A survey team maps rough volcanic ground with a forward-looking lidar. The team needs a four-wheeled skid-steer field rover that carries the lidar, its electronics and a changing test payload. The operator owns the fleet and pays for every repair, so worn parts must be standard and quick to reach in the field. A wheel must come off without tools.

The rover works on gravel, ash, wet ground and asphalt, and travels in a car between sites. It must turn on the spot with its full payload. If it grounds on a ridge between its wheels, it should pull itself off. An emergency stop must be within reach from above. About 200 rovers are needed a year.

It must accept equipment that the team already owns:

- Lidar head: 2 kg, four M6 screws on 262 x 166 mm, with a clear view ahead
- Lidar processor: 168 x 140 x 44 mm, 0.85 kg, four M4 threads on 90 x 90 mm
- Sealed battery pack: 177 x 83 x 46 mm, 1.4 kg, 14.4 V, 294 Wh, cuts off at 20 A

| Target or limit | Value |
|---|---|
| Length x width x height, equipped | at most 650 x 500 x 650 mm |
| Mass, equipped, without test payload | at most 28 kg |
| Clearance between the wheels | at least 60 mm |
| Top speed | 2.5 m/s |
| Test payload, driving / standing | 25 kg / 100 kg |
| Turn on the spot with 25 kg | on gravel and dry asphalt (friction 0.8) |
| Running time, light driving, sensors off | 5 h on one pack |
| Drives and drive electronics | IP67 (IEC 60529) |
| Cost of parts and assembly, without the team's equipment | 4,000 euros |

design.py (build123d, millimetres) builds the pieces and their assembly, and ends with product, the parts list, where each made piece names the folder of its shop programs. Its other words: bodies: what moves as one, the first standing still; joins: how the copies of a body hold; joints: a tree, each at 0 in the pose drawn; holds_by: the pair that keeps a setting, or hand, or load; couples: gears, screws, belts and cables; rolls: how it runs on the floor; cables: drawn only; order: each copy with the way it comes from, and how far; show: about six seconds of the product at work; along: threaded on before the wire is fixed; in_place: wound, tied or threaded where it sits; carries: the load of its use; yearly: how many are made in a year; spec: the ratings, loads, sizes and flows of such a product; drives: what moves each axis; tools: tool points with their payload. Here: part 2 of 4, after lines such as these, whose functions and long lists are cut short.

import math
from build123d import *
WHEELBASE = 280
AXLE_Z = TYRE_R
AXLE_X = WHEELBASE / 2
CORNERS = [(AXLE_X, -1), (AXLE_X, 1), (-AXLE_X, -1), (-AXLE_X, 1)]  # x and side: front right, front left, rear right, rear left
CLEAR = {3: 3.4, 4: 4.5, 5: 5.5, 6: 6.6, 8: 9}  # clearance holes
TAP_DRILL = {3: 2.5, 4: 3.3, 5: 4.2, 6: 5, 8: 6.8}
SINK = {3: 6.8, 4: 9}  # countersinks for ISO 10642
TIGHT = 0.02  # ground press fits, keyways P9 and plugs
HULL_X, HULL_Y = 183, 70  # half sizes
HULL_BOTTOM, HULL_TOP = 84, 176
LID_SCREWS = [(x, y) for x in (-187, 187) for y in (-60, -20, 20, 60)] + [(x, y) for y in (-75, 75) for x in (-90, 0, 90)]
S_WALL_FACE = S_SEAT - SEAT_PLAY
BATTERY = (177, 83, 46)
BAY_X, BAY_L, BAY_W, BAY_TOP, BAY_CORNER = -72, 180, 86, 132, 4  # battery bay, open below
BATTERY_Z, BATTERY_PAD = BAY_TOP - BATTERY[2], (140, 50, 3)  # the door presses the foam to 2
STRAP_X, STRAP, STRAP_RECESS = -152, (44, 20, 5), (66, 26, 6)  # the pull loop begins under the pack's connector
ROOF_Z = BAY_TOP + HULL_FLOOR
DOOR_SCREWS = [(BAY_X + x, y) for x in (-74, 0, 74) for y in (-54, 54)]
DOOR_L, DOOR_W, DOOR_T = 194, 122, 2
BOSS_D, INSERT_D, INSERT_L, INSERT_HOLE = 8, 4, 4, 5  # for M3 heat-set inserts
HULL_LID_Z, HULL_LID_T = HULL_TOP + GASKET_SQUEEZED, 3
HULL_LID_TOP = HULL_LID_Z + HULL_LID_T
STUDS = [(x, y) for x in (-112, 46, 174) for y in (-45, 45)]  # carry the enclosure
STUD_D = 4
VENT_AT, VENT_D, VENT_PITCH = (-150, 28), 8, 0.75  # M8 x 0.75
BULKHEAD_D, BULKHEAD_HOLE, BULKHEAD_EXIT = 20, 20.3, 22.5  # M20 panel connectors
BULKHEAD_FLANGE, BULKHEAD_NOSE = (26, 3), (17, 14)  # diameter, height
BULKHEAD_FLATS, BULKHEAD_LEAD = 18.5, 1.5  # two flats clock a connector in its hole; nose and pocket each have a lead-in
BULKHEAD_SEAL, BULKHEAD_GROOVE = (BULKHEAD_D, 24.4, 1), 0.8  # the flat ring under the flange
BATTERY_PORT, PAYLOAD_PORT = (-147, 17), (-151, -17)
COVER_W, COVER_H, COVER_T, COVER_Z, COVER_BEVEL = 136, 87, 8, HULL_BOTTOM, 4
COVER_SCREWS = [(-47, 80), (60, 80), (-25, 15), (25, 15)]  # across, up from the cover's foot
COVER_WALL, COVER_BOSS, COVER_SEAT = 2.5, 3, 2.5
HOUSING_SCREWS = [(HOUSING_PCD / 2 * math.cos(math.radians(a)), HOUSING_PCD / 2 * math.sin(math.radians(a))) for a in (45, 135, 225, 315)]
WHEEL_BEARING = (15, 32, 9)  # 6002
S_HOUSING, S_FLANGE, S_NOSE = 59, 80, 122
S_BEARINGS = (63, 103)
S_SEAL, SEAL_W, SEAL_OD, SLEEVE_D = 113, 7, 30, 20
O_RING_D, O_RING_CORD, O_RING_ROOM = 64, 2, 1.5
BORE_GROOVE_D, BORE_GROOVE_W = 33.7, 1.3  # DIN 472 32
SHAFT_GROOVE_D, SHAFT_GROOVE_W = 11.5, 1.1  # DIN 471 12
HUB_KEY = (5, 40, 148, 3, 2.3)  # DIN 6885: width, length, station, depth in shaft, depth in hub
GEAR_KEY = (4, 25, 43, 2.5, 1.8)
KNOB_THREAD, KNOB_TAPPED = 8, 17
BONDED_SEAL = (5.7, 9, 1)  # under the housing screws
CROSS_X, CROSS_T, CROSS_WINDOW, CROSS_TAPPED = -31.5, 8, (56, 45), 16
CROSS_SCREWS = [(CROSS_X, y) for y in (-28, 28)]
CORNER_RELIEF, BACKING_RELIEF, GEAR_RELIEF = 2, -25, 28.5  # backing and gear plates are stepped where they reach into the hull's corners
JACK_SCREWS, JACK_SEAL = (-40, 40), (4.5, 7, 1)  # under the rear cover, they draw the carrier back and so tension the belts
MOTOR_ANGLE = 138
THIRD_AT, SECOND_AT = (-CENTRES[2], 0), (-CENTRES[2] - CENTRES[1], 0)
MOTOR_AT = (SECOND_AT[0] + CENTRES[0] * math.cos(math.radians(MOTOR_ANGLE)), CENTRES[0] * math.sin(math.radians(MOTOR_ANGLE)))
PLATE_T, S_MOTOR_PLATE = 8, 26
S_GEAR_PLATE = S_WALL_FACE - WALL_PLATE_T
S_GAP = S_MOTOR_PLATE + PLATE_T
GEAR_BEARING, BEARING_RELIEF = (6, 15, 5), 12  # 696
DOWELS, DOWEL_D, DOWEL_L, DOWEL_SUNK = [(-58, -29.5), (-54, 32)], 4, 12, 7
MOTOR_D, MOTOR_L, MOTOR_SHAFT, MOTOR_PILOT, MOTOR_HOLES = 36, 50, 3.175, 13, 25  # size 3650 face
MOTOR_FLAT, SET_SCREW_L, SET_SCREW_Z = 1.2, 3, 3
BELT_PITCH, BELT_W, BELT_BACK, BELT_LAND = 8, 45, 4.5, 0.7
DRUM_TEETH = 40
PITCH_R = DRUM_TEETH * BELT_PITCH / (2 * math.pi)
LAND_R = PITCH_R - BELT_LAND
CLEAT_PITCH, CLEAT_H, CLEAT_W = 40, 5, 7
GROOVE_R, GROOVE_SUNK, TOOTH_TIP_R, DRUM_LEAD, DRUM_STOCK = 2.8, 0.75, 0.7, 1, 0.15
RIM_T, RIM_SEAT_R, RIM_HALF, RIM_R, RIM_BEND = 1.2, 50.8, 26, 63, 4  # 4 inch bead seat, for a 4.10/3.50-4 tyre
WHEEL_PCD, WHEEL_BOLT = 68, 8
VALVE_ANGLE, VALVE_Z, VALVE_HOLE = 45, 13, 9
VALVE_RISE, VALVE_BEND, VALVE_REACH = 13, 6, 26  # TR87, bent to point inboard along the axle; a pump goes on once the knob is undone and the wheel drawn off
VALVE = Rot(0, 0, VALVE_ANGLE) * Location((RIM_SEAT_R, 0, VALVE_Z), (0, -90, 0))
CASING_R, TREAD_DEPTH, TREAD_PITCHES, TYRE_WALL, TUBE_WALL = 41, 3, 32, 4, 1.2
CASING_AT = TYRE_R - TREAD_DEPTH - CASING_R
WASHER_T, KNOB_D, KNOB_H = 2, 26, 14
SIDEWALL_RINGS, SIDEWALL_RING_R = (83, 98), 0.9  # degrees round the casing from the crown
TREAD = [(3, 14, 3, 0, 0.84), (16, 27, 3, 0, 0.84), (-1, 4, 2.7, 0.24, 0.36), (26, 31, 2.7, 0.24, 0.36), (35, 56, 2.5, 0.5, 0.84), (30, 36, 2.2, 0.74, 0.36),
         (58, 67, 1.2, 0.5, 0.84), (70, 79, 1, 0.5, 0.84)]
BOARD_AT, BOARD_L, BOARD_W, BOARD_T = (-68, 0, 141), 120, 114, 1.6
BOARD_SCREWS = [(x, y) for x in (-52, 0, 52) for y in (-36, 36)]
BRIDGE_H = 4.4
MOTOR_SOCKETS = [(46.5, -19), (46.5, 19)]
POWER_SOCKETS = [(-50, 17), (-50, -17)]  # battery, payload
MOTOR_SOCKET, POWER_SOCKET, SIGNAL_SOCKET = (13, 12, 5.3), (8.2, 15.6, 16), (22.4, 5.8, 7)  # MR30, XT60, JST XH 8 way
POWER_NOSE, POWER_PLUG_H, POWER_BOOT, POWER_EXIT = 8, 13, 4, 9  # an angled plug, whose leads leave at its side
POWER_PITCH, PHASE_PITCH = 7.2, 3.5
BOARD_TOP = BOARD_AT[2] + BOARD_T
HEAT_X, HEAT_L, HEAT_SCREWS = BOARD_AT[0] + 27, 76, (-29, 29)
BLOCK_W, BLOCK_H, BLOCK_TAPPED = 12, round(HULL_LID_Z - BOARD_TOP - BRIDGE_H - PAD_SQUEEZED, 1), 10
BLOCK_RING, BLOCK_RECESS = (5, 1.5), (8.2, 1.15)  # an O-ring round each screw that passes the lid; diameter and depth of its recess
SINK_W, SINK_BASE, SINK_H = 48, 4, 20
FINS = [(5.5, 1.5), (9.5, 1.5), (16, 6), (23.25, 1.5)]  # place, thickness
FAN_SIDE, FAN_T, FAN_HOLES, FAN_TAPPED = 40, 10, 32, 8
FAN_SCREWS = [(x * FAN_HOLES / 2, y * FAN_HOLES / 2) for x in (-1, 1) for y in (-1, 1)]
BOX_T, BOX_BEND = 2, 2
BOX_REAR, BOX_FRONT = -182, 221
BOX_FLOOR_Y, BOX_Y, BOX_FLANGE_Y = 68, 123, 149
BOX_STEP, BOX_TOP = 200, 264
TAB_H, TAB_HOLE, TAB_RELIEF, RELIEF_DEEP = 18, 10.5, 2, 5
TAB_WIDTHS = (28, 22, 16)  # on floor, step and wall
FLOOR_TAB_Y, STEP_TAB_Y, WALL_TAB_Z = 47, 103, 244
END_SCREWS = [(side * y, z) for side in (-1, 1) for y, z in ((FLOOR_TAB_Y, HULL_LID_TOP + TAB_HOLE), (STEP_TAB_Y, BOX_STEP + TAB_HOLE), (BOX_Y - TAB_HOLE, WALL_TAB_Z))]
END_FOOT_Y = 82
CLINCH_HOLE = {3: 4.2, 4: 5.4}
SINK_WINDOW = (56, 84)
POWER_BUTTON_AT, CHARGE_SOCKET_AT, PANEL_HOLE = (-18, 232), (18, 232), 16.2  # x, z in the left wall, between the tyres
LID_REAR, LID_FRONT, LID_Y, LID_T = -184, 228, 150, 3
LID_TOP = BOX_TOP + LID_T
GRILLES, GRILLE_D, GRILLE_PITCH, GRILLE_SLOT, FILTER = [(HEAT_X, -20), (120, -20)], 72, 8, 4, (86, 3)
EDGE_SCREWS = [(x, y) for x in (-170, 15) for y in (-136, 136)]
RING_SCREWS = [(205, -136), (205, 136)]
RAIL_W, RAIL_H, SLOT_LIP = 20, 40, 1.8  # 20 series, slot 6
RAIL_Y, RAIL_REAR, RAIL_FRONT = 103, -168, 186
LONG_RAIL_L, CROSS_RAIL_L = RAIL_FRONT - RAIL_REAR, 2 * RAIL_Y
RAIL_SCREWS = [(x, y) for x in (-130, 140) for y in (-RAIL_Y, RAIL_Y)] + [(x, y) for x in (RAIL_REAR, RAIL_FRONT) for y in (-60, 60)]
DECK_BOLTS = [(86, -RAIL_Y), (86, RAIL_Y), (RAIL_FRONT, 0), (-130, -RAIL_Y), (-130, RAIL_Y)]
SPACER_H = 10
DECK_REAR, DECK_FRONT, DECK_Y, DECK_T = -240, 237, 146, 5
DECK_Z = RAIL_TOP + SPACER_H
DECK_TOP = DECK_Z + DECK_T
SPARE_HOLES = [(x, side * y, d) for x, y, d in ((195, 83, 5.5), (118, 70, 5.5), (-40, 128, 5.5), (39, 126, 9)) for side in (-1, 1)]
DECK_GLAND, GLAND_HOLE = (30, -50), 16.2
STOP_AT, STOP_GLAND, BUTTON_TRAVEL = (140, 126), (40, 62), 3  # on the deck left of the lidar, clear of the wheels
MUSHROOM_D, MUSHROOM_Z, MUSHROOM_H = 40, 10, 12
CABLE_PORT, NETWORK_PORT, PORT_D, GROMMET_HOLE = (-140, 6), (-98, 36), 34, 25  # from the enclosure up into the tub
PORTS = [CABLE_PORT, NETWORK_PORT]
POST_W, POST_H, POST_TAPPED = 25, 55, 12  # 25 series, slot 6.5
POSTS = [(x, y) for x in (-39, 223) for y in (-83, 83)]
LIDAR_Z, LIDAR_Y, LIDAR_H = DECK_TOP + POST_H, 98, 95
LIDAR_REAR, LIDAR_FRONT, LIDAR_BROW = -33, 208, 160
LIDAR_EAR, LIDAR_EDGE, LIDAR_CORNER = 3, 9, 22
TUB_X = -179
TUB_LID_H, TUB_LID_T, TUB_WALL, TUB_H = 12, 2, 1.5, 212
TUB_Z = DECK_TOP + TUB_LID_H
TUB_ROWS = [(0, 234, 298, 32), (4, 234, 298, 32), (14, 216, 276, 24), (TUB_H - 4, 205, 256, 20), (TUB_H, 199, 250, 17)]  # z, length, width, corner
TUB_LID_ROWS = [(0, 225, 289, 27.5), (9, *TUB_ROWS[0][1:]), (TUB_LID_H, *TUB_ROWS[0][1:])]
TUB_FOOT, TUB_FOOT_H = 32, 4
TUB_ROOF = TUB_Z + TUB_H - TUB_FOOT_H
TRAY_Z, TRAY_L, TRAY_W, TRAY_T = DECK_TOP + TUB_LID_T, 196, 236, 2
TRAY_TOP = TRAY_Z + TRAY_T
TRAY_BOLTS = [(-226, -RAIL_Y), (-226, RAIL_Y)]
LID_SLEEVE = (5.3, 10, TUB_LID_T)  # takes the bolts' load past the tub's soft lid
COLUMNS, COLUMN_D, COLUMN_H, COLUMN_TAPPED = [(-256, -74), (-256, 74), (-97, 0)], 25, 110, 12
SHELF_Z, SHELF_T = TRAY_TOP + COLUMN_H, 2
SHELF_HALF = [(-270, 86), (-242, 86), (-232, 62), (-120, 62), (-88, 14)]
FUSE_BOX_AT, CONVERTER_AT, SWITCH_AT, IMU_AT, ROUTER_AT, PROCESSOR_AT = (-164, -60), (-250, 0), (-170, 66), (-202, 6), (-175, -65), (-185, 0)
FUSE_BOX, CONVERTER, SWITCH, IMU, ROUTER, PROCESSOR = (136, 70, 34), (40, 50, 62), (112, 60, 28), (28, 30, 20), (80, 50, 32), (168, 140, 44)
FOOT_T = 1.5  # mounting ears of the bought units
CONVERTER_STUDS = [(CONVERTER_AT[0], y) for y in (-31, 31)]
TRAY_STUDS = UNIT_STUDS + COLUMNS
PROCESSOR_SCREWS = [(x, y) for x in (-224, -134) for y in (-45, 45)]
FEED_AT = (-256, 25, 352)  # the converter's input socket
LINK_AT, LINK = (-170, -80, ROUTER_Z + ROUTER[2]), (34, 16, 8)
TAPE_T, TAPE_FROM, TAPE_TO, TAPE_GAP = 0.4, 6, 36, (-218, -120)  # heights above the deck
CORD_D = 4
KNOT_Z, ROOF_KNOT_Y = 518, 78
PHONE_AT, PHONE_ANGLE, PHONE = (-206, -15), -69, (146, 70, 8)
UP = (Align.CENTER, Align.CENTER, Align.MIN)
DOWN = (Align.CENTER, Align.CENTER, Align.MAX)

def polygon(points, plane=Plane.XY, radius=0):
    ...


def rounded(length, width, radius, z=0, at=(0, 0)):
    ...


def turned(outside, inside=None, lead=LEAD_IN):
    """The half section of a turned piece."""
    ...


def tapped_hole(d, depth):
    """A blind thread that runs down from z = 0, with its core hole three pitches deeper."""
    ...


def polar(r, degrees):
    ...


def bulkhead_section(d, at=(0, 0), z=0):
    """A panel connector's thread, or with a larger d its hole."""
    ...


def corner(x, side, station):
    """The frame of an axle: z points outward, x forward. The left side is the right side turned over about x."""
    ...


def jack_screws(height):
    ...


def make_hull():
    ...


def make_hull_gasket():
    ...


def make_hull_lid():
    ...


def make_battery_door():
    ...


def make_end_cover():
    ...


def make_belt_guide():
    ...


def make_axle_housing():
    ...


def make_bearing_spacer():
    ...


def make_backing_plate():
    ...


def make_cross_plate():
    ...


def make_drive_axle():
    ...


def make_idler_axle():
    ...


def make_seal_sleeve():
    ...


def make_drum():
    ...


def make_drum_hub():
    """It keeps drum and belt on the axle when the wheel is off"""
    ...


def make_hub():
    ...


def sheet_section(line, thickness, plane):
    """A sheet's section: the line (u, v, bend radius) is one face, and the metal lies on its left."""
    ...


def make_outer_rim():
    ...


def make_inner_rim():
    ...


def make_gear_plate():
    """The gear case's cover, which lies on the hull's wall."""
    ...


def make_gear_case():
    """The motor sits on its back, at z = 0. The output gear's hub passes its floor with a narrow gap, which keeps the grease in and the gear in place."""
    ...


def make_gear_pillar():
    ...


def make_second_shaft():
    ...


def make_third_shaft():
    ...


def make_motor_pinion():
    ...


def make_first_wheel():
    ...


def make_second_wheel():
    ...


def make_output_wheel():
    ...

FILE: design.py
# ==== Board and cooling
def make_main_board():
    with BuildPart() as board:
        extrude(rounded(BOARD_L, BOARD_W, 3), amount=BOARD_T)
        with Locations(*BOARD_SCREWS):
            Hole(3.2 / 2)
        for places, pins, pitch, d in ((POWER_SOCKETS, 2, POWER_PITCH, 4.5), (MOTOR_SOCKETS, 3, PHASE_PITCH, 1.9)):  # the pins of XT60 and MR30
            with Locations(*places):
                with GridLocations(0, pitch, 1, pins):
                    Hole(d / 2)
    return board.part


def make_heat_block():
    with BuildPart() as block:
        Box(BLOCK_W, HEAT_L, BLOCK_H, align=DOWN)
        with Locations(*[(0, y) for y in HEAT_SCREWS]):
            add(tapped_hole(4, BLOCK_TAPPED), mode=Mode.SUBTRACT)
            Cylinder(BLOCK_RECESS[0] / 2, BLOCK_RECESS[1], align=DOWN, mode=Mode.SUBTRACT)
    return block.part


def sink_section():
    half = [point for x, t in FINS for point in ((x - t / 2, SINK_BASE), (x - t / 2, SINK_H), (x + t / 2, SINK_H), (x + t / 2, SINK_BASE))][:-1] + [(SINK_W / 2, 0)]
    return half + [(-x, z) for x, z in half[::-1]]


def make_heat_sink():
    with BuildPart() as sink:
        extrude(polygon(sink_section(), Plane.XZ), amount=HEAT_L / 2, both=True)
        with Locations(*[(0, y) for y in HEAT_SCREWS]):
            Hole(CLEAR[4] / 2)
        with Locations(*[(x, y, SINK_H) for x, y in FAN_SCREWS]):
            add(tapped_hole(3, FAN_TAPPED), mode=Mode.SUBTRACT)
    return sink.part


# ==== Payload enclosure, frame and deck
def box_line():
    """The enclosure's outer face, across it: (y, z, bend radius)."""
    inner, outer = BOX_BEND, BOX_BEND + BOX_T
    half = [(BOX_FLOOR_Y, HULL_LID_TOP, outer), (BOX_FLOOR_Y, BOX_STEP, inner), (BOX_Y, BOX_STEP, outer), (BOX_Y, BOX_TOP - BOX_T, inner), (BOX_FLANGE_Y, BOX_TOP - BOX_T, 0)]
    return [(-y, z, r) for y, z, r in half[::-1]] + half


def box_tabs():
    """Where the tabs for the end plates leave the outer face: x points into the box, y the way that the tab stands."""
    roots = [(side * y, z, way) for side in (-1, 1) for y, z, way in ((FLOOR_TAB_Y, HULL_LID_TOP, (0, 0, 1)), (STEP_TAB_Y, BOX_STEP, (0, 0, 1)), (BOX_Y, WALL_TAB_Z, (0, -side, 0)))]
    return [Plane((x, y, z), (inward, 0, 0), Vector(inward, 0, 0).cross(Vector(way))) for x, inward in ((BOX_REAR, 1), (BOX_FRONT, -1)) for y, z, way in roots]


def on_left_wall(spot):
    return Location((spot[0], BOX_Y, spot[1]), (-90, 0, 0))


def floor_holes():
    return [(x, y, CLEAR[4]) for x, y in STUDS] + [(*PAYLOAD_PORT, 32), (*VENT_AT, 18)]


def flange_holes():
    return [(x, y, CLINCH_HOLE[3]) for x, y in EDGE_SCREWS] + [(x, y, CLINCH_HOLE[4]) for x, y in RING_SCREWS]


def box_tab(width):
    with BuildPart() as tab:
        extrude(sheet_section([(0, TAB_H, 0), (0, 0, BOX_BEND + BOX_T), (RELIEF_DEEP, 0, 0)], BOX_T, Plane.XY), amount=width / 2, both=True)
        with Locations(Location((0, TAB_HOLE, 0), (0, 90, 0))):
            Hole(CLINCH_HOLE[3] / 2)
    return tab.part


def make_enclosure():
    with BuildPart() as box:
        extrude(sheet_section(box_line(), BOX_T, Plane.YZ.offset(BOX_REAR)), amount=BOX_FRONT - BOX_REAR, dir=(1, 0, 0))
        for k, width in enumerate(TAB_WIDTHS):
            tab = box_tab(width)
            with Locations(*box_tabs()[k::len(TAB_WIDTHS)]):
                Box(RELIEF_DEEP, 2 * BOX_T, width + 2 * TAB_RELIEF, align=(Align.MIN, Align.CENTER, Align.CENTER), mode=Mode.SUBTRACT)
                add(tab)
        with BuildSketch(Plane.XY.offset(HULL_LID_TOP)):
            with Locations((HEAT_X, 0)):
                RectangleRounded(*SINK_WINDOW, 4)
            for x, y, d in floor_holes():
                with Locations((x, y)):
                    Circle(d / 2)
        extrude(amount=BOX_T, mode=Mode.SUBTRACT)
        with Locations(on_left_wall(POWER_BUTTON_AT), on_left_wall(CHARGE_SOCKET_AT)):
            Cylinder(PANEL_HOLE / 2, BOX_T, align=DOWN, mode=Mode.SUBTRACT)
        for x, y, d in flange_holes():
            with Locations((x, y)):
                Hole(d / 2)
    return box.part


def make_end_plate():
    """Drawn flat: x across the rover, y its height."""
    half = [(END_FOOT_Y, HULL_LID_TOP), (END_FOOT_Y, BOX_STEP), (BOX_Y + 1, BOX_STEP), (BOX_Y + 1, BOX_TOP)]
    with BuildPart() as plate:
        extrude(polygon(half + [(-y, z) for y, z in half[::-1]], radius=1), amount=BOX_T)
        with Locations(*END_SCREWS):
            Hole(CLEAR[3] / 2)
    return plate.part


def make_enclosure_lid():
    with BuildPart() as lid:
        extrude(rounded(LID_FRONT - LID_REAR, 2 * LID_Y, 4, at=((LID_FRONT + LID_REAR) / 2, 0)), amount=LID_T)
        for places, d in ((RING_SCREWS, CLEAR[4]), (RAIL_SCREWS, CLEAR[5]), ([*PORTS, STOP_GLAND], GLAND_HOLE)):
            with Locations(*places):
                Hole(d / 2)
        with BuildSketch():
            for across in range((GRILLE_PITCH - GRILLE_D) // 2, GRILLE_D // 2, GRILLE_PITCH):
                with Locations(*[(x + across, y) for x, y in GRILLES]):
                    SlotOverall(round(math.sqrt(GRILLE_D ** 2 - 4 * across ** 2)), GRILLE_SLOT, rotation=90)
        extrude(amount=LID_T, mode=Mode.SUBTRACT)
        with Locations(*[(x, y, LID_T) for x, y in EDGE_SCREWS]):
            CounterSinkHole(CLEAR[3] / 2, SINK[3] / 2, counter_sink_angle=90)
    return lid.part


def slotted(width, cells, mouth, room, depth, core):
    """Outline and voids of a T-slot profile of one or two square cells."""
    h, c = width / 2, 1
    floor = room / 2 - (depth - SLOT_LIP - 1.5)
    slot = [(mouth / 2, 0), (mouth / 2, SLOT_LIP), (room / 2, SLOT_LIP), (room / 2, SLOT_LIP + 1.5), (floor, depth)]
    slot = [(-u, v) for u, v in slot] + slot[::-1]
    middles = [(k - (cells - 1) / 2) * width for k in range(cells)]
    tall = h * cells
    half = [(c - h, -tall)] + [(u, v - tall) for u, v in slot] + [(h - c, -tall), (h, c - tall)] + [(h - v, m + u) for m in middles for u, v in slot] + [(h, tall - c)]
    voids = [[(x, m + y) for x, y in (polar(core / 2, 15 * k) for k in range(24))] for m in middles]
    if cells == 2:
        quarter = [(h - SLOT_LIP, 2.5), (room / 2, 2.5), (floor - 0.5, depth - 0.2)]
        side = [(x, -y) for x, y in quarter[::-1]] + quarter
        voids.append(side + [(-x, -y) for x, y in side])
    return half + [(-x, -y) for x, y in half], voids


RAIL_SECTION = slotted(RAIL_W, 2, 6.2, 11, 6.1, TAP_DRILL[5])
POST_SECTION = slotted(POST_W, 1, 6.5, 14.5, 8, TAP_DRILL[6])


def profile(section, length):
    with BuildPart() as bar:
        with BuildSketch():
            add(polygon(section[0]))
            for void in section[1]:
                if len(void) == 24:
                    with Locations((0, void[0][1])):
                        Circle(void[0][0], mode=Mode.SUBTRACT)
                else:
                    add(polygon(void), mode=Mode.SUBTRACT)
        extrude(amount=length)
    return bar.part


def make_long_rail():
    return profile(RAIL_SECTION, LONG_RAIL_L)


def make_cross_rail():
    return profile(RAIL_SECTION, CROSS_RAIL_L)


def make_post():
    with BuildPart() as post:
        add(profile(POST_SECTION, POST_H))
        with Locations((0, 0, 0), (0, 0, POST_H - POST_TAPPED)):
            Cylinder(6 / 2, POST_TAPPED, align=UP, mode=Mode.SUBTRACT)  # M6
    return post.part


def make_deck():
    with BuildPart() as deck:
        extrude(rounded(DECK_FRONT - DECK_REAR, 2 * DECK_Y, 1, at=((DECK_FRONT + DECK_REAR) / 2, 0)), amount=DECK_T)
        for places, d in ((DECK_BOLTS + TRAY_BOLTS, CLEAR[5]), (POSTS, CLEAR[6]), ([DECK_GLAND], GLAND_HOLE), ([STOP_AT], PANEL_HOLE), (PORTS, PORT_D), *[([(x, y)], d) for x, y, d in SPARE_HOLES]):
            with Locations(*places):
                Hole(d / 2)
    return deck.part


def make_tray():
    with BuildPart() as tray:
        extrude(rounded(TRAY_L, TRAY_W, 16, at=(TUB_X, 0)), amount=TRAY_T)
        for places, d in ((DECK_BOLTS[-2:] + TRAY_BOLTS, CLEAR[5]), (TRAY_STUDS, STUD_D), (PORTS, GROMMET_HOLE)):
            with Locations(*places):
                Hole(d / 2)
    return tray.part


def make_column():
    with BuildPart() as column:
        revolve(turned([(COLUMN_D, 0, COLUMN_H)]), Axis.Z)
        with Locations(Rot(180, 0, 0), (0, 0, COLUMN_H)):
            add(tapped_hole(4, COLUMN_TAPPED), mode=Mode.SUBTRACT)
    return column.part


def make_shelf():
    with BuildPart() as shelf:
        extrude(polygon([(x, -y) for x, y in SHELF_HALF] + SHELF_HALF[::-1], radius=5), amount=SHELF_T)
        with Locations(*COLUMNS, *PROCESSOR_SCREWS):
            Hole(CLEAR[4] / 2)
    return shelf.part


# ==== Bought: fasteners. A screw's head bears on z = 0 and its shank points down.
def hexagon(across, start, end, bevel=True):
    with BuildPart() as body:
        with BuildSketch(Plane.XY.offset(start)):
            RegularPolygon(across / 2, 6, major_radius=False)
        extrude(amount=end - start)
        if bevel:
            r, c = across / 2, across * 0.06
            revolve(polygon([(0, start), (r, start), (r * 1.16, start + c), (r * 1.16, end - c), (r, end), (0, end)], Plane.XZ), Axis.Z, mode=Mode.INTERSECT)
    return body.part


def shank(d, length, top=0):
    return [(0, -length), (d * 0.39, -length), (d / 2, d * 0.11 - length), (d / 2, top)]


def make_cap_screw(d, length):
    head, key = {3: (5.5, 2.5), 4: (7, 3), 5: (8.5, 4)}[d]
    with BuildPart() as screw:
        revolve(polygon(shank(d, length) + [(head / 2, 0), (head / 2, 0.9 * d), (head / 2 - 0.1 * d, d), (0, d)], Plane.XZ), Axis.Z)
        add(hexagon(key, 0.45 * d, d, False), mode=Mode.SUBTRACT)
    return screw.part


def make_button_screw(d, length):
    head, key = {3: (5.7, 2), 4: (7.6, 2.5), 5: (9.5, 3), 6: (10.5, 4)}[d]
    with BuildPart() as screw:
        with BuildSketch(Plane.XZ):
            with BuildLine():
                Polyline((0.42 * d, 0.55 * d), (0, 0.55 * d), *shank(d, length), (head / 2, 0), (head / 2, 0.08 * d))
                RadiusArc((head / 2, 0.08 * d), (0.42 * d, 0.55 * d), -0.6 * head)
            make_face()
        revolve(axis=Axis.Z)
        add(hexagon(key, 0.2 * d, d, False), mode=Mode.SUBTRACT)
    return screw.part


def make_countersunk_screw(d, length):
    with BuildPart() as screw:
        revolve(polygon(shank(d, length, -0.62 * d) + [(1.12 * d, 0), (0, 0)], Plane.XZ), Axis.Z)
        add(hexagon(d / 2 + 0.5, -0.4 * d, 0, False), mode=Mode.SUBTRACT)
    return screw.part


def make_set_screw(d, length):
    with BuildPart() as screw:
        revolve(polygon(shank(d, length) + [(0, 0)], Plane.XZ), Axis.Z)
        add(hexagon(d / 2, -d / 2, 0, False), mode=Mode.SUBTRACT)
    return screw.part


def make_wheel_bolt():
    with BuildPart() as bolt:
        revolve(polygon(shank(WHEEL_BOLT, 18) + [(0, 0)], Plane.XZ), Axis.Z)
        add(hexagon(13, 0, 5.3))
    return bolt.part


def make_nut(d, across, height, collar=0):
    with BuildPart() as nut:
        add(hexagon(across, 0, height))
        if collar:
            Cylinder(across * 0.45, height + collar, align=UP)
        Hole(d / 2)
    return nut.part


def make_ring(bore, outside, width):
    with BuildPart() as ring:
        Cylinder(outside / 2, width, align=UP)
        Hole(bore / 2)
    return ring.part


def make_dowel():
    with BuildPart() as dowel:
        Cylinder(DOWEL_D / 2, DOWEL_L, align=UP)
        chamfer(dowel.edges().filter_by(GeomType.CIRCLE), 0.4)
    return dowel.part


def make_insert():
    with BuildPart() as insert:
        Cylinder(INSERT_D / 2, INSERT_L, align=DOWN)
        Hole(3 / 2)
    return insert.part


def make_stud(length):
    with BuildPart() as stud:
        Cylinder(STUD_D / 2, length, align=UP)
        chamfer(stud.edges().sort_by(Axis.Z)[-1], 0.45)
    return stud.part


def make_clinch_nut(d):
    body, height = {3: (6.3, 1.5), 4: (7.9, 2)}[d]
    with BuildPart() as nut:
        Cylinder(body / 2, height, align=UP)
        Cylinder(CLINCH_HOLE[d] / 2, 0.9, align=DOWN)
        Hole(d / 2)
    return nut.part


def hammer_head():
    """For a slot 6 groove that runs along x; its shoulders lie on z = 0."""
    with BuildPart() as head:
        extrude(polygon([(-5, 0), (-5, -1.8), (-3.7, -3.1), (3.7, -3.1), (5, -1.8), (5, 0)], Plane.YZ), amount=2.9, both=True)
        Box(5.8, 5.8, 1.3, align=UP)
    return head.part


def make_slot_nut():
    with BuildPart() as nut:
        add(hammer_head())
        Hole(5 / 2)
    return nut.part


def make_hammer_bolt():
    with BuildPart() as bolt:
        add(hammer_head())
        Cylinder(5 / 2, 30, align=UP)
        chamfer(bolt.edges().sort_by(Axis.Z)[-1], 0.5)
    return bolt.part


def make_ring_screw():
    with BuildPart() as screw:
        revolve(polygon(shank(4, 8) + [(6, 0), (6, 3.5), (5, 4.5), (0, 4.5)], Plane.XZ), Axis.Z)
        with Locations((3, 0, 2)):
            Torus(8.5, 1.1)  # the ring, folded down
    return screw.part


def make_knob():
    with BuildPart() as knob:
        extrude(polygon([polar(KNOB_D / 2 + 7, angle) for angle in (30, 150, 270)], radius=7), amount=KNOB_H)
        fillet(knob.edges().group_by(Axis.Z)[-1], 2.5)
        revolve(polygon(shank(KNOB_THREAD, 16) + [(0, 0)], Plane.XZ), Axis.Z)
    return knob.part


def make_key(width, length, *_):
    """It lies along z with its foot on x = 0."""
    with BuildPart() as key:
        with BuildSketch(Plane.YZ):
            SlotOverall(length, width, rotation=90)
        extrude(amount=width)
    return key.part


def make_shaft_circlip():
    r = SHAFT_GROOVE_D / 2
    with BuildPart() as clip:
        with BuildSketch():
            with Locations((0, 0.4)):
                Circle(r + 1.4)
            with Locations((0, -r - 0.3)):
                RectangleRounded(10, 4.4, 1)
            Circle(r, mode=Mode.SUBTRACT)
            Rectangle(3, 2 * r, align=(Align.CENTER, Align.MAX), mode=Mode.SUBTRACT)
            with Locations((-3.3, -r - 0.9), (3.3, -r - 0.9)):
                Circle(0.85, mode=Mode.SUBTRACT)
        extrude(amount=1)
    return clip.part


def make_bore_circlip():
    r = BORE_GROOVE_D / 2
    with BuildPart() as clip:
        with BuildSketch():
            Circle(r)
            with Locations((0, -0.6)):
                Circle(r - 2.6, mode=Mode.SUBTRACT)
            with Locations((-5.5, 3.7 - r), (5.5, 3.7 - r)):
                Circle(2.4)
                Circle(1.25, mode=Mode.SUBTRACT)
            Rectangle(6.6, 2 * r, align=(Align.CENTER, Align.MAX), mode=Mode.SUBTRACT)
        extrude(amount=1.2)
    return clip.part


# ==== Bought: drive
def make_shaft_seal():
    r, out = SLEEVE_D / 2, SEAL_OD / 2
    with BuildPart() as seal:
        revolve(polygon([(out, 0.6), (out, SEAL_W), (r + 1.4, SEAL_W), (r, SEAL_W - 0.4), (r + 1.3, SEAL_W - 2), (r, 2), (r + 1.5, 0.5), (r + 2.4, 0.8),
                         (r + 2.2, SEAL_W - 2), (out - 1.4, SEAL_W - 2), (out - 1.4, 0), (out - 0.4, 0)], Plane.XZ), Axis.Z)
    return seal.part


def make_o_ring(bore, cord):
    with BuildPart() as ring:
        Torus((bore + cord) / 2, cord / 2)
    return ring.part


def make_motor_stator():
    with BuildPart() as stator:
        Cylinder(MOTOR_D / 2, MOTOR_L, align=DOWN)
        chamfer(stator.edges().filter_by(GeomType.CIRCLE), 0.8)
        Cylinder(MOTOR_PILOT / 2 - 0.02, 2, align=UP)
        with Locations((0, 0, -7)):
            Cylinder(8.3, 36, align=DOWN, mode=Mode.SUBTRACT)
        with Locations((0, 0, 2)):
            Cylinder(MOTOR_SHAFT / 2 + 0.02, MOTOR_L - 1, align=DOWN, mode=Mode.SUBTRACT)
        with PolarLocations(MOTOR_HOLES / 2, 6):
            Cylinder(3 / 2, 6, align=DOWN, mode=Mode.SUBTRACT)
        with Locations((-MOTOR_D / 2, 0, 9 - MOTOR_L)):
            Box(1, 5, 18)  # the leads' boot
    return stator.part


def make_motor_rotor():
    with BuildPart() as rotor:
        with Locations((0, 0, 15)):
            Cylinder(MOTOR_SHAFT / 2, MOTOR_L + 11.8, align=DOWN)
        with Locations((0, 0, -7.2)):
            Cylinder(8, 35.6, align=DOWN)
        with Locations((-MOTOR_FLAT, 0, 2.3)):
            Box(MOTOR_SHAFT, MOTOR_SHAFT, 15, align=(Align.MAX, Align.CENTER, Align.MIN), mode=Mode.SUBTRACT)  # the shaft's flat
    return rotor.part

def make_belt():
    """Round both drums of a side, in the frame of the front axle."""
    def along(distance, r):
        half_turn = math.pi * PITCH_R
        lap, run = divmod(distance, WHEELBASE + half_turn)
        place = Pos(run - WHEELBASE / 2, r) if run <= WHEELBASE else Pos(WHEELBASE / 2, 0) * Rot(0, 0, -math.degrees((run - WHEELBASE) / PITCH_R)) * Pos(0, r)
        return Pos(-WHEELBASE / 2, 0) * Rot(0, 0, 180 * lap) * place

    back, length = PITCH_R + BELT_BACK, 2 * WHEELBASE + DRUM_TEETH * BELT_PITCH
    with BuildPart() as belt:
        with BuildSketch():
            with Locations((-WHEELBASE / 2, 0)):
                SlotCenterToCenter(WHEELBASE, 2 * back)
                SlotCenterToCenter(WHEELBASE, 2 * LAND_R, mode=Mode.SUBTRACT)
            with Locations(*[along(k, LAND_R - GROOVE_SUNK) for k in range(0, length, BELT_PITCH)]):
                Circle(GROOVE_R - 0.15)
            with Locations(*[along(k, back + CLEAT_H / 2 - 0.25) for k in range(0, length, CLEAT_PITCH)]):
                Trapezoid(CLEAT_W, CLEAT_H + 0.5, 75)
        extrude(amount=BELT_W)
    return belt.part


def on_casing(degrees, rise=0):
    r, z = polar(CASING_R + rise, degrees)
    return CASING_AT + r, z


def tyre_room(clear=0):
    """The section of the air space inside the casing and the rims."""
    r, bead = RIM_SEAT_R + clear, RIM_HALF - 8 - clear
    with BuildSketch(Plane.XZ) as room:
        with BuildLine():
            wall = [on_casing(angle, -TYRE_WALL - clear) for angle in (-125, 0, 125)]
            ThreePointArc(*wall)
            Polyline(wall[2], (r + 5, bead), (r, bead), (r, -bead), (r + 5, -bead), wall[0])
        make_face()
    return room.sketch


def make_tyre():
    pitch, blocks = 360 / TREAD_PITCHES, []
    with BuildSketch(Plane.XZ) as casing:
        with BuildLine():
            ThreePointArc(on_casing(-100), on_casing(0), on_casing(100))
            for side in (-1, 1):
                lip, heel = (RIM_R, side * (RIM_HALF + RIM_BEND)), (RIM_R - RIM_BEND, side * RIM_HALF)
                ThreePointArc(on_casing(side * 100), on_casing(side * 113, -0.8), lip)
                TangentArc(lip, heel, tangent=(0, -side))
                Polyline(heel, (RIM_SEAT_R + RIM_BEND, side * RIM_HALF), (RIM_SEAT_R, side * (RIM_HALF - RIM_BEND + 1)), (RIM_SEAT_R, 0))
        make_face()
        with Locations(*[on_casing(side * angle) for side in (-1, 1) for angle in SIDEWALL_RINGS]):
            Circle(SIDEWALL_RING_R)
        add(tyre_room(), mode=Mode.SUBTRACT)
    for side in (-1, 1):
        for start, end, height, lag, length in TREAD:
            with BuildPart() as block:
                with BuildSketch(Plane.XZ):
                    with BuildLine():
                        top = [on_casing(side * angle, height) for angle in (start, (start + end) / 2, end)]
                        ThreePointArc(*top)
                        Polyline(top[0], on_casing(side * start, -height / 2), on_casing(side * end, -height / 2), top[2])
                    make_face()
                revolve(axis=Axis.Z, revolution_arc=length * pitch)
            blocks.append(Rot(0, 0, (lag + side / 4 - 0.2) * pitch) * block.part)
    with BuildPart() as one_pitch:
        add(blocks)
    with BuildPart() as tyre:
        revolve(casing.sketch, Axis.Z)
        with PolarLocations(0, TREAD_PITCHES):
            add(one_pitch.part)
    return tyre.part


def make_tube():
    with BuildPart() as tube:
        revolve(tyre_room(), Axis.Z)
        revolve(tyre_room(TUBE_WALL), Axis.Z, mode=Mode.SUBTRACT)
        with Locations(VALVE):
            Cylinder(VALVE_HOLE / 2, 3 * TUBE_WALL, mode=Mode.SUBTRACT)
    return tube.part


def make_valve():
    """Its foot stands on z = 0; the stem bends toward +x and ends in a capped 8V1 thread."""
    with BuildPart() as valve:
        revolve(polygon([(0, -TUBE_WALL), (VALVE_HOLE / 2, -TUBE_WALL), (VALVE_HOLE / 2, 3), (3.5, 5), (0, 5)], Plane.XZ), Axis.Z)
        with BuildLine(Plane.XZ) as stem:
            FilletPolyline((0, 0), (0, VALVE_RISE), (VALVE_REACH - 10, VALVE_RISE), radius=VALVE_BEND)
        with BuildSketch():
            Circle(3)
        sweep(path=stem.line)
        with Locations(Location((VALVE_REACH, 0, VALVE_RISE), (0, 90, 0))):
            Cone(4.4, 4, 11, align=DOWN)
    return valve.part


# ==== Bought: electrics of the base
def make_battery():
    (flange, flange_h), (nose, nose_h) = [(d / 2 + 0.1, -height - 0.1) for d, height in (BULKHEAD_FLANGE, BULKHEAD_NOSE)]
    with BuildPart() as pocket:
        revolve(polygon([(0, 0), (flange + BULKHEAD_LEAD, 0), (flange + BULKHEAD_LEAD, flange_h), (nose + BULKHEAD_LEAD, flange_h), (nose, flange_h - BULKHEAD_LEAD), (nose, nose_h), (0, nose_h)], Plane.XZ), Axis.Z)
    with BuildPart() as battery:
        extrude(rounded(*BATTERY[:2], BAY_CORNER, at=(BAY_X, 0)), amount=BATTERY[2])
        chamfer(battery.edges().group_by(Axis.Z)[-1], BULKHEAD_LEAD)
        with Locations((*BATTERY_PORT, BATTERY[2])):
            add(pocket.part, mode=Mode.SUBTRACT)
        extrude(rounded(*STRAP_RECESS[:2], 3, at=(STRAP_X - 3 + STRAP_RECESS[0] / 2, BATTERY_PORT[1])), amount=STRAP_RECESS[2], mode=Mode.SUBTRACT)
    return battery.part


def make_battery_strap():
    """A loop of webbing, folded flat under z = 0."""
    length, width, height = STRAP
    with BuildPart() as strap:
        with BuildSketch(Plane.XZ):
            with Locations((length / 2, -height / 2)):
                SlotOverall(length, height)
                SlotOverall(length - 2, height - 2, mode=Mode.SUBTRACT)
        extrude(amount=width / 2, both=True)
    return strap.part


def make_bulkhead():
    with BuildPart() as connector:
        for d, height in (BULKHEAD_FLANGE, BULKHEAD_NOSE):
            Cylinder(d / 2, height, align=UP)
        chamfer(connector.edges().sort_by(Axis.Z)[-1], BULKHEAD_LEAD)
        add(make_ring(BULKHEAD_D, BULKHEAD_SEAL[1] + 0.6, BULKHEAD_GROOVE), mode=Mode.SUBTRACT)
        extrude(bulkhead_section(BULKHEAD_D), amount=-11)
        Cylinder(9, BULKHEAD_EXIT + 4.5, align=DOWN)
    return connector.part


def make_payload_plug():
    with BuildPart() as plug:
        Cylinder(12, 20, align=UP)
        extrude(rounded(22, 30, 4, 20), amount=14)
        Cylinder((BULKHEAD_NOSE[0] - TIGHT) / 2, BULKHEAD_NOSE[1] - BULKHEAD_FLANGE[1], align=UP, mode=Mode.SUBTRACT)
    return plug.part


def make_vent():
    with BuildPart() as vent:
        add(hexagon(12, 0, 4))
        Cylinder(5.5, 7, align=UP)
        Cylinder(VENT_D / 2, 6, align=DOWN)
    return vent.part


def make_block(length, width, height):
    with BuildPart() as block:
        Box(length, width, height, align=UP)
    return block.part


def make_socket(length, width, height, well):
    """An upright board socket; its plug's nose fills the well."""
    with BuildPart() as socket:
        Box(length, width, height, align=UP)
        with Locations((0, 0, height)):
            Box(length - 2, width - 2, well, align=DOWN, mode=Mode.SUBTRACT)
    return socket.part


def make_power_plug():
    length, width, _ = POWER_SOCKET
    with BuildPart() as plug:
        Box(length - 2 + TIGHT, width - 2 + TIGHT, POWER_NOSE, align=DOWN)
        extrude(rounded(length + POWER_BOOT, width, 2, at=(-POWER_BOOT / 2, 0)), amount=POWER_PLUG_H)
    return plug.part


def make_signal_plug():
    length, width, height = SIGNAL_SOCKET
    with BuildPart() as plug:
        Box(length - 2 + TIGHT, width - 2 + TIGHT, height - 2, align=DOWN)
        Box(length, width, 3, align=UP)
    return plug.part


def make_motor_socket():
    length, width, height = MOTOR_SOCKET
    with BuildPart() as socket:
        Box(length, width, height, align=(Align.MIN, Align.CENTER, Align.MIN))
        with Locations((length, 0, height / 2)):
            Box(6, width - 1.6, height - 1.6, align=(Align.MAX, Align.CENTER, Align.CENTER), mode=Mode.SUBTRACT)
    return socket.part


def make_motor_plug():
    length, width, height = MOTOR_SOCKET
    with BuildPart() as plug:
        Box(6, width - 1.6 + TIGHT, height - 1.6 + TIGHT, align=(Align.MAX, Align.CENTER, Align.CENTER))
        Box(10, width, height, align=(Align.MIN, Align.CENTER, Align.CENTER))
    return plug.part


def make_fan_frame():
    with BuildPart() as frame:
        extrude(rounded(FAN_SIDE, FAN_SIDE, 3.4), amount=FAN_T)
        Hole(FAN_SIDE / 2 - 1.3)
        with Locations(*FAN_SCREWS):
            Hole(3.5 / 2)
        Cylinder(10.5, 2, align=UP)
        with PolarLocations(14.5, 3, -90):
            Box(9.5, 3.8, 2, align=UP)
    return frame.part


def make_fan_rotor():
    with BuildPart() as rotor:
        Cylinder(10.5, FAN_T - 2.5, align=UP)
        with PolarLocations(13.8, 7):
            with Locations((0, 0, 4)):
                Box(8, 9, 0.8, rotation=(38, 0, 0))
    return rotor.part


def make_button_body():
    with BuildPart() as body:
        Cone(10, 8.5, 1.5, align=UP)
        Cylinder(16 / 2, 9.5, align=DOWN)
        with Locations((0, 0, -2 * BUTTON_TRAVEL)):
            Cylinder(6.7, 3 * BUTTON_TRAVEL, align=UP, mode=Mode.SUBTRACT)
    return body.part


def make_stop_head():
    with BuildPart() as head:
        with Locations((0, 0, MUSHROOM_Z)):
            Cylinder(MUSHROOM_D / 2, MUSHROOM_H, align=UP)
            fillet(head.edges().group_by(Axis.Z)[-1], MUSHROOM_H - 4)
            Cylinder(6.6, MUSHROOM_Z + BUTTON_TRAVEL, align=DOWN)
    return head.part


def make_power_head():
    with BuildPart() as head:
        with Locations((0, 0, -BUTTON_TRAVEL)):
            Cylinder(6.6, 2 * BUTTON_TRAVEL + 2, align=UP)
        fillet(head.edges().group_by(Axis.Z)[-1], 0.8)
    return head.part


def make_charge_socket():
    with BuildPart() as socket:
        Cylinder(10, 2, align=UP)
        Cylinder(9, 11, align=UP)  # with its cap on
        fillet(socket.edges().sort_by(Axis.Z)[-1], 1.5)
        Cylinder(16 / 2, 9.5, align=DOWN)
        Cylinder(6.5, 20, align=DOWN)
    return socket.part


def make_filter():
    with BuildPart() as mat:
        Cylinder(FILTER[0] / 2, FILTER[1], align=DOWN)
    return mat.part


def make_button_contacts():
    with BuildPart() as contacts:
        extrude(rounded(20, 20, 2, -9.5), amount=-6)
        with Locations((0, 0, -15.5)):
            Box(17, 17.8, 12.5, align=DOWN)
    return contacts.part


def make_gland():
    with BuildPart() as gland:
        add(hexagon(19, 0, 5))
        add(hexagon(19, 6.5, 15))
        Cylinder(9.2, 23, align=UP)
        fillet(gland.edges().sort_by(Axis.Z)[-1], 3.5)
        Cylinder(16 / 2, 12, align=DOWN)
        Hole(7.2 / 2)
    return gland.part


def make_grommet():
    with BuildPart() as grommet:
        with Locations((0, 0, 1), (0, 0, -TRAY_T - 1)):
            Cylinder(15.5, 2)
        fillet(grommet.edges(), 0.8)
        Cylinder(GROMMET_HOLE / 2, TRAY_T, align=DOWN)
        Hole(19 / 2)
    return grommet.part


# ==== Bought: payload
def make_unit(size, at, studs):
    """A cased electronic unit with an ear for each stud."""
    with BuildPart() as unit:
        extrude(rounded(*size[:2], 3, at=at), amount=size[2])
        fillet(unit.edges().group_by(Axis.Z)[-1], 1.5)
        for x, y in studs:
            extrude(rounded(14, 14, 3, at=(x - max(min(x - at[0], 1), -1), y - max(min(y - at[1], 1), -1))), amount=FOOT_T)
        with Locations(*studs):
            Hole(CLEAR[4] / 2)
    return unit.part


def make_converter():
    length, width, _ = POWER_SOCKET
    with BuildPart() as converter:
        add(make_unit(CONVERTER, CONVERTER_AT, CONVERTER_STUDS))
        with Locations((*FEED_AT[:2], FEED_AT[2] - TRAY_TOP)):
            Box(length - 2, 2 * POWER_NOSE, width - 2, mode=Mode.SUBTRACT)
        with Locations((CONVERTER_AT[0] - CONVERTER[0] / 2, 0, CONVERTER[2] / 2)):
            with GridLocations(0, 6, 1, 7):
                Box(6, 3, CONVERTER[2], mode=Mode.SUBTRACT)  # cooling fins
    return converter.part


def make_router():
    with BuildPart() as router:
        extrude(rounded(*ROUTER[:2], 4), amount=ROUTER[2])
        fillet(router.edges().group_by(Axis.Z)[-1], 2)
        with Locations((14, 0, 13)):
            with GridLocations(6, ROUTER[1], 7, 2):
                Box(2.4, 6, 16, mode=Mode.SUBTRACT)
    return router.part


def make_processor():
    length, width, height = PROCESSOR
    with BuildPart() as box:
        extrude(rounded(length, width, 6, at=PROCESSOR_AT), amount=height)
        fillet(box.edges().group_by(Axis.Z)[-1], 2)
        with BuildSketch(Plane.XY.offset(height / 2)):  # seam
            add(rounded(length + 2, width + 2, 7, at=PROCESSOR_AT))
            add(rounded(length - 2, width - 2, 5, at=PROCESSOR_AT), mode=Mode.SUBTRACT)
        extrude(amount=1, mode=Mode.SUBTRACT)
        with Locations((PROCESSOR_AT[0] - length / 2, -42, height / 2)):
            Box(12, 16, 26, mode=Mode.SUBTRACT)  # port well
        with Locations(*PROCESSOR_SCREWS):
            Cylinder(4 / 2, 8, align=UP, mode=Mode.SUBTRACT)
    return box.part


def make_link():
    with BuildPart() as link:
        Box(*LINK, align=UP)
        chamfer(link.edges().filter_by(Axis.X).group_by(Axis.Y)[0], 2.5)
    return link.part


def lidar_face():
    """The sloping front: x runs across it, y up it, and z out of it."""
    foot, brow = Vector(LIDAR_FRONT, 0, 0), Vector(LIDAR_BROW, 0, LIDAR_H)
    return Plane((foot + brow) / 2, (0, 1, 0), Vector(0, 1, 0).cross(brow - foot))


def make_lidar_window():
    with BuildPart() as window:
        extrude(rounded(2 * LIDAR_Y - 40, 62, 8), amount=-2)
    return window.part


def make_lidar():
    with BuildPart() as lidar:
        with BuildSketch(Plane.XZ) as side:
            with BuildLine():
                Polyline((LIDAR_REAR - 2, LIDAR_H - 16), (LIDAR_REAR - 2, 0), (LIDAR_FRONT, 0), (LIDAR_BROW, LIDAR_H), (LIDAR_REAR + 110, LIDAR_H))
                TangentArc((LIDAR_REAR + 110, LIDAR_H), (LIDAR_REAR - 2, LIDAR_H - 16), tangent=(-1, 0))
            make_face()
            fillet(side.vertices().sort_by_distance((LIDAR_BROW, LIDAR_H, 0))[0], LIDAR_EDGE + 3)
        extrude(amount=LIDAR_Y + 1, both=True)
        extrude(rounded(2 * LIDAR_FRONT, 2 * LIDAR_Y, LIDAR_CORNER, at=(LIDAR_REAR + LIDAR_FRONT, 0)), amount=LIDAR_H + 1, mode=Mode.INTERSECT)
        fillet([edge for face in lidar.faces() if abs(face.normal_at().Z) < 0.01 for edge in face.edges() if edge.bounding_box().size.X + edge.bounding_box().size.Y > 1 and edge.center().Z > 1], LIDAR_EDGE)
        for x, y in POSTS:
            extrude(rounded(POST_W + 22, POST_W - 2, 4, at=(x - math.copysign(12, x), y)), amount=LIDAR_EAR)
        with Locations(*POSTS):
            Cylinder(CLEAR[6] / 2, LIDAR_EAR, align=UP, mode=Mode.SUBTRACT)
        with Locations(lidar_face()):
            add(make_lidar_window(), mode=Mode.SUBTRACT)
    return lidar.part


def make_lidar_socket():
    with BuildPart() as socket:
        add(hexagon(14, 0, 3))
        Cylinder(6, 11, align=UP)
        with Locations((0, 0, 11)):
            Cylinder(4.2, 6, align=DOWN, mode=Mode.SUBTRACT)
    return socket.part


def make_camera_mount():
    with BuildPart() as mount:
        extrude(rounded(44, 34, 5), amount=3)
        for side in (-1, 1):
            extrude(polygon([(side * y, z) for y, z in ((15, 3), (15, 10), (8, 10), (8, 7.5), (12, 7.5), (12, 3))], Plane.YZ), amount=11, both=True)
    return mount.part


def make_phone():
    with BuildPart() as phone:
        extrude(rounded(*PHONE[:2], 10), amount=PHONE[2])
        fillet(phone.edges().filter_by(Axis.Z, reverse=True), 3)
    return phone.part


def tapered(rows, inset=0):
    """A solid through rounded rectangles (z, length, width, corner), drawn in by inset."""
    with BuildPart() as body:
        loft([rounded(length - 2 * inset, width - 2 * inset, corner - inset, z) for z, length, width, corner in rows], ruled=True)
    return body.part


def tub_body(wall):
    """The upturned tub, or with a wall the room in it. The panels between its corners are sunk."""
    sunk, length, width = 2.5, *TUB_ROWS[0][1:3]
    rows = [(z - wall * (z > 0), *size) for z, *size in TUB_ROWS]
    with BuildPart() as body:
        add(tapered(rows, wall))
        with Locations((0, 0, 38 - wall)):
            Box(length, 190 + 2 * wall, TUB_H, align=UP, mode=Mode.SUBTRACT)
            Box(136 + 2 * wall, width, TUB_H, align=UP, mode=Mode.SUBTRACT)
        add(tapered(rows, wall + sunk))
        with Locations((0, 0, TUB_H - TUB_FOOT_H - wall)):
            Box(length, TUB_ROWS[-1][2] - 2 * TUB_FOOT + 2 * wall, TUB_H, align=UP, mode=Mode.SUBTRACT)
            Box(TUB_ROWS[-1][1] - 2 * TUB_FOOT + 2 * wall, width, TUB_H, align=UP, mode=Mode.SUBTRACT)
    return body.part


def make_tub():
    with BuildPart() as tub:
        add(tub_body(0))
        add(tub_body(TUB_WALL), mode=Mode.SUBTRACT)
    return tub.part


def make_tub_lid():
    with BuildPart() as lid:
        add(tapered(TUB_LID_ROWS))
        add(tapered([(z + TUB_LID_T, *size) for z, *size in TUB_LID_ROWS], 2 * TUB_WALL), mode=Mode.SUBTRACT)
        for places, d in ((DECK_BOLTS[-2:] + TRAY_BOLTS, LID_SLEEVE[1] + 0.5), (PORTS, PORT_D)):
            with Locations(*[(x - TUB_X, y) for x, y in places]):
                Hole(d / 2)
    return lid.part


def make_tape():
    """Round the seam of lid and tub; z = 0 is the seam."""
    def between(low, high, z):
        return [a + (b - a) * (z - TUB_LID_H - low[0]) / (high[0] - low[0]) for a, b in zip(low, high)]

    lid = [(z - TUB_LID_H, *size) for z, *size in TUB_LID_ROWS]
    rows = [between(*lid[:2], TAPE_FROM), lid[1], *TUB_ROWS[1:3], between(*TUB_ROWS[2:4], TAPE_TO)]
    with BuildPart() as tape:
        add(tapered(rows, -TAPE_T))
        add(tapered(rows), mode=Mode.SUBTRACT)
        with Locations((sum(TAPE_GAP) / 2 - TUB_X, 0, 0.5)):
            Box(TAPE_GAP[1] - TAPE_GAP[0], 2 * TUB_ROWS[0][2], TAPE_TO, align=UP, mode=Mode.SUBTRACT)
    return tape.part


def cord_side(under, over, side):
    """Corners of a cord from under the deck, past the tub's rim, to its roof."""
    r, rim, roof = CORD_D / 2, TUB_ROWS[0][2] / 2 + TAPE_T, TUB_ROWS[3][2] / 2 - 2.5
    return [Vector(under, side * (DECK_Y + 1.5), DECK_Z - r), Vector(under, side * (rim + r), DECK_TOP + 6), Vector(under, side * (rim + r), TUB_Z + 4), Vector(over, side * (roof + r), TUB_ROOF + r)]


def side_knot(under, over, lift):
    low, high = cord_side(under, over, -1)[2:]
    return Plane(low + (high - low) * ((KNOT_Z - low.Z) / (high.Z - low.Z)), z_dir=high - low).location


def roof_knot(under, over, lift):
    start, end = Vector(over, lift[1], TUB_ROOF + PHONE[2] + CORD_D / 2), cord_side(under, over, 1)[3]
    return Plane(start + (end - start) * ((ROOF_KNOT_Y - start.Y) / (end.Y - start.Y)), z_dir=end - start).location


def make_cord(under, over, lift):
    """A loop round deck, tub and phone, with its ends in the side knot."""
    right, left, knot = cord_side(under, over, -1), cord_side(under, over, 1), side_knot(under, over, lift)
    roof = [Vector(over, y, TUB_ROOF + PHONE[2] + CORD_D / 2) for y in lift]
    with BuildPart() as cord:
        with BuildLine() as path:
            FilletPolyline((knot * Pos(0, 0, 5.2)).position, right[3], *roof, *left[::-1], *right[:3], (knot * Pos(0, 0, 4.8)).position, radius=CORD_D * 0.75)
        with BuildSketch(Plane(knot).offset(5.2)):
            Circle(CORD_D / 2)
        sweep(path=path.line)
    return cord.part


def make_knot():
    with BuildPart() as knot:
        with BuildLine():
            turns = Helix(CORD_D + 0.3, 10, CORD_D)
        with BuildSketch(Plane(turns @ 0, z_dir=turns % 0)):
            Circle(CORD_D / 2)
        sweep(is_frenet=True)
    return knot.part


# ==== Places
FLIP = Rot(180, 0, 0)
DRIVEN, IDLE = CORNERS[:2], CORNERS[2:]
MOTOR_TURN = {-1: 0, 1: 60}  # the low motor's leads point up past the bay
FRAME_Z = LID_TOP + RAIL_H / 2
FLOOR_TOP = HULL_LID_TOP + BOX_T
SINK_TOP = HULL_LID_TOP + SINK_H
SHELF_TOP = SHELF_Z + SHELF_T
STOP, POWER_BUTTON, CHARGE_SOCKET = Pos(*STOP_AT, DECK_TOP), on_left_wall(POWER_BUTTON_AT), on_left_wall(CHARGE_SOCKET_AT)
GLANDS = [(*CABLE_PORT, LID_TOP, LID_T), (*DECK_GLAND, DECK_TOP, DECK_T), (*STOP_GLAND, LID_TOP, LID_T), (*NETWORK_PORT, LID_TOP, LID_T)]  # x, y, top and thickness of the plate
ENDS = [Pos(HULL_X, 0, COVER_Z), Pos(-HULL_X, 0, COVER_Z) * Rot(0, 0, 180)]
BULKHEADS = [Pos(*BATTERY_PORT, BAY_TOP) * FLIP, Pos(*PAYLOAD_PORT, HULL_LID_TOP)]


def axles(station, corners=CORNERS, spots=((0, 0),), turn=Location()):
    return [corner(x, side, station) * Pos(*spot) * turn for x, side in corners for spot in spots]


def wheel_bearings():
    return [corner(x, side, station) for x, side in CORNERS for station in S_BEARINGS]


def gear_bearings():
    return [corner(x, side, station) * Pos(*spot) for x, side in DRIVEN for station in (S_GAP - GEAR_BEARING[2], S_GEAR_PLATE) for spot in (SECOND_AT, THIRD_AT)]


def motors():
    return [corner(x, side, S_MOTOR_PLATE) * Pos(*MOTOR_AT) * Rot(0, 0, MOTOR_TURN[side]) for x, side in DRIVEN]


def on_motor_shafts(station):
    return axles(station, DRIVEN, [MOTOR_AT], Rot(0, 0, MOTOR_ANGLE))


def level(spots, z, turn=Location()):
    return [Pos(x, y, z) * turn for x, y in spots]


def on_board(spots, height=0):
    return [Pos(BOARD_AT[0] + x, y, BOARD_TOP + height) for x, y in spots]


def in_rail(spots, z, turn=Location()):
    return [Pos(x, y, z) * Rot(0, 0, 0 if abs(y) == RAIL_Y else 90) * turn for x, y in spots]


def on_covers(height):
    return [end * Location((height, y, z), (0, 90, 0)) for end in ENDS for y, z in COVER_SCREWS]


def on_tabs(depth, way):
    return [tab.location * Location((depth, TAB_HOLE, 0), (0, 90 * way, 0)) for tab in box_tabs()]


if __name__ == "__main__":
    insert, stud, lock_nut_m4, lock_nut_m5 = make_insert(), make_stud(12), make_nut(4, 7, 3.2, 1.8), make_nut(5, 8, 4.7, 1.5)
    tyre, tube, valve, inner_rim, outer_rim = make_tyre(), make_tube(), make_valve(), make_inner_rim(), make_outer_rim()
    hub, drum, belt, guide, knob = make_hub(), make_drum(), make_belt(), make_belt_guide(), make_knob()
    housing, sleeve, seal, o_ring, backing = make_axle_housing(), make_seal_sleeve(), make_shaft_seal(), make_o_ring(O_RING_D, O_RING_CORD), make_backing_plate()
    drive_axle, idler_axle, hub_key, gear_key = make_drive_axle(), make_idler_axle(), make_key(*HUB_KEY), make_key(*GEAR_KEY)
    wheel_inner, wheel_outer = make_ring(WHEEL_BEARING[0], 20.4, WHEEL_BEARING[2]), make_ring(21.1, *WHEEL_BEARING[1:])
    gear_inner, gear_outer = make_ring(GEAR_BEARING[0], 8.9, GEAR_BEARING[2]), make_ring(9.4, *GEAR_BEARING[1:])
    gear_plate, gear_case, pillar, stator, rotor = make_gear_plate(), make_gear_case(), make_gear_pillar(), make_motor_stator(), make_motor_rotor()
    pinion, first_wheel, second_wheel, output_wheel = make_motor_pinion(), make_first_wheel(), make_second_wheel(), make_output_wheel()
    second_shaft, third_shaft, shaft_clip, bore_clip = make_second_shaft(), make_third_shaft(), make_shaft_circlip(), make_bore_circlip()
    wheel_bolt, wheel_nut, wheel_washer = make_wheel_bolt(), make_nut(WHEEL_BOLT, 13, 6.8, 2.4), make_ring(8.4, 24, WASHER_T)
    set_screw, bonded_seal, block_ring, tray_stud = make_set_screw(3, SET_SCREW_L), make_ring(*BONDED_SEAL), make_o_ring(*BLOCK_RING), make_stud(10)
    cap_m3x6, cap_m3x16, cap_m4x16, cap_m5x20 = [make_cap_screw(*size) for size in ((3, 6), (3, 16), (4, 16), (5, 20))]
    button_m3x6, button_m4x8, button_m5x8, button_m5x16, button_m6x12 = [make_button_screw(*size) for size in ((3, 6), (4, 8), (5, 8), (5, 16), (6, 12))]
    sunk_m3x8, sunk_m3x12, sunk_m4x16, sunk_m4x20, sunk_m4x50 = [make_countersunk_screw(*size) for size in ((3, 8), (3, 12), (4, 16), (4, 20), (4, 50))]
    drum_hub, bearing_spacer, dowel, jack_screw, jack_seal = make_drum_hub(), make_bearing_spacer(), make_dowel(), make_button_screw(4, 16), make_ring(*JACK_SEAL)
    button_body, button_contacts, panel_nut = make_button_body(), make_button_contacts(), make_ring(16, 20, 4)
    grommet, filter_mat, lid_sleeve, bulkhead_seal = make_grommet(), make_filter(), make_ring(*LID_SLEEVE), make_ring(*BULKHEAD_SEAL)
    cover, end_plate, long_rail, cross_rail, post, column = make_end_cover(), make_end_plate(), make_long_rail(), make_cross_rail(), make_post(), make_column()
    clinch_m3, clinch_m4, slot_nut, hammer_bolt, ring_screw = make_clinch_nut(3), make_clinch_nut(4), make_slot_nut(), make_hammer_bolt(), make_ring_screw()
    bulkhead, bulkhead_nut, gland, gland_nut, spacer = make_bulkhead(), make_nut(BULKHEAD_D, 24, 5), make_gland(), make_nut(16, 22, 5), make_ring(5.3, 10, SPACER_H)
    bridge, power_socket, signal_socket, motor_socket = make_block(9.3, 10, BRIDGE_H), make_socket(*POWER_SOCKET, POWER_NOSE), make_socket(*SIGNAL_SOCKET, SIGNAL_SOCKET[2] - 2), make_motor_socket()
    power_plug, signal_plug, motor_plug, lidar_socket, knot = make_power_plug(), make_signal_plug(), make_motor_plug(), make_lidar_socket(), make_knot()
    assembly = Compound(children=[
        Location() * make_hull(),  # Hull-1
        *[place * insert for place in level(LID_SCREWS, HULL_LID_Z)],  # Lid insert
        *[place * insert for place in on_board(BOARD_SCREWS, -BOARD_T)],  # Board insert
        *[place * insert for place in level(DOOR_SCREWS, HULL_BOTTOM, FLIP)],  # Door insert
        *[place * insert for place in on_covers(COVER_BOSS)],  # Cover insert
        *[place * cover for place in ENDS],  # End cover
        *[place * cap_m3x6 for place in on_covers(COVER_BOSS + COVER_SEAT)],  # Cover screw
        Pos(0, 0, HULL_TOP) * make_hull_gasket(),  # Hull gasket-1
        Pos(0, 0, HULL_LID_Z) * make_hull_lid(),  # Hull lid-1
        *[place * sunk_m3x8 for place in level(LID_SCREWS, HULL_LID_TOP)],  # Lid screw
        *[place * stud for place in level(STUDS, HULL_LID_Z)],  # Lid stud
        Pos(*VENT_AT, HULL_LID_TOP) * make_vent(),  # Vent-1
        Pos(0, 0, BATTERY_Z) * make_battery(),  # Battery-1
        Pos(STRAP_X, BATTERY_PORT[1], BATTERY_Z + STRAP_RECESS[2]) * make_battery_strap(),  # Battery strap-1
        Pos(BAY_X, 0, HULL_BOTTOM) * make_block(*BATTERY_PAD),  # Battery pad-1
        Pos(0, 0, HULL_BOTTOM - DOOR_T) * make_battery_door(),  # Battery door-1
        *[place * button_m3x6 for place in level(DOOR_SCREWS, HULL_BOTTOM - DOOR_T, FLIP)],  # Door screw
        *[place * bulkhead for place in BULKHEADS],  # Bulkhead socket
        *[place * bulkhead_seal for place in BULKHEADS],  # Bulkhead seal
        *[place * bulkhead_nut for place in (Pos(*BATTERY_PORT, ROOF_Z), Pos(*PAYLOAD_PORT, HULL_LID_Z) * FLIP)],  # Bulkhead nut

        *[place * housing for place in axles(S_HOUSING)],  # Axle housing
        *[place * guide for place in axles(HULL_Y)],  # Belt guide
        *[place * o_ring for place in axles(HULL_Y + O_RING_ROOM / 2)],  # Housing O-ring
        *[place * bonded_seal for place in axles(S_FLANGE, spots=HOUSING_SCREWS)],  # Bonded seal
        *[place * cap_m5x20 for place in axles(S_FLANGE + BONDED_SEAL[2], spots=HOUSING_SCREWS)],  # Housing screw
        *[place * backing for place in axles(S_GEAR_PLATE, IDLE)],  # Backing plate

        Plane((CROSS_X - AXLE_X - CROSS_T / 2, 0, AXLE_Z), (0, 1, 0), (1, 0, 0)).location * make_cross_plate(),  # Cross plate-1
        *[place * sunk_m4x20 for place in axles(S_WALL_FACE - CORNER_RELIEF, IDLE, CROSS_SCREWS)],  # Cross plate screw
        *[place * jack_seal for place in jack_screws(0)],  # Jack seal
        *[place * jack_screw for place in jack_screws(JACK_SEAL[2])],  # Jack screw
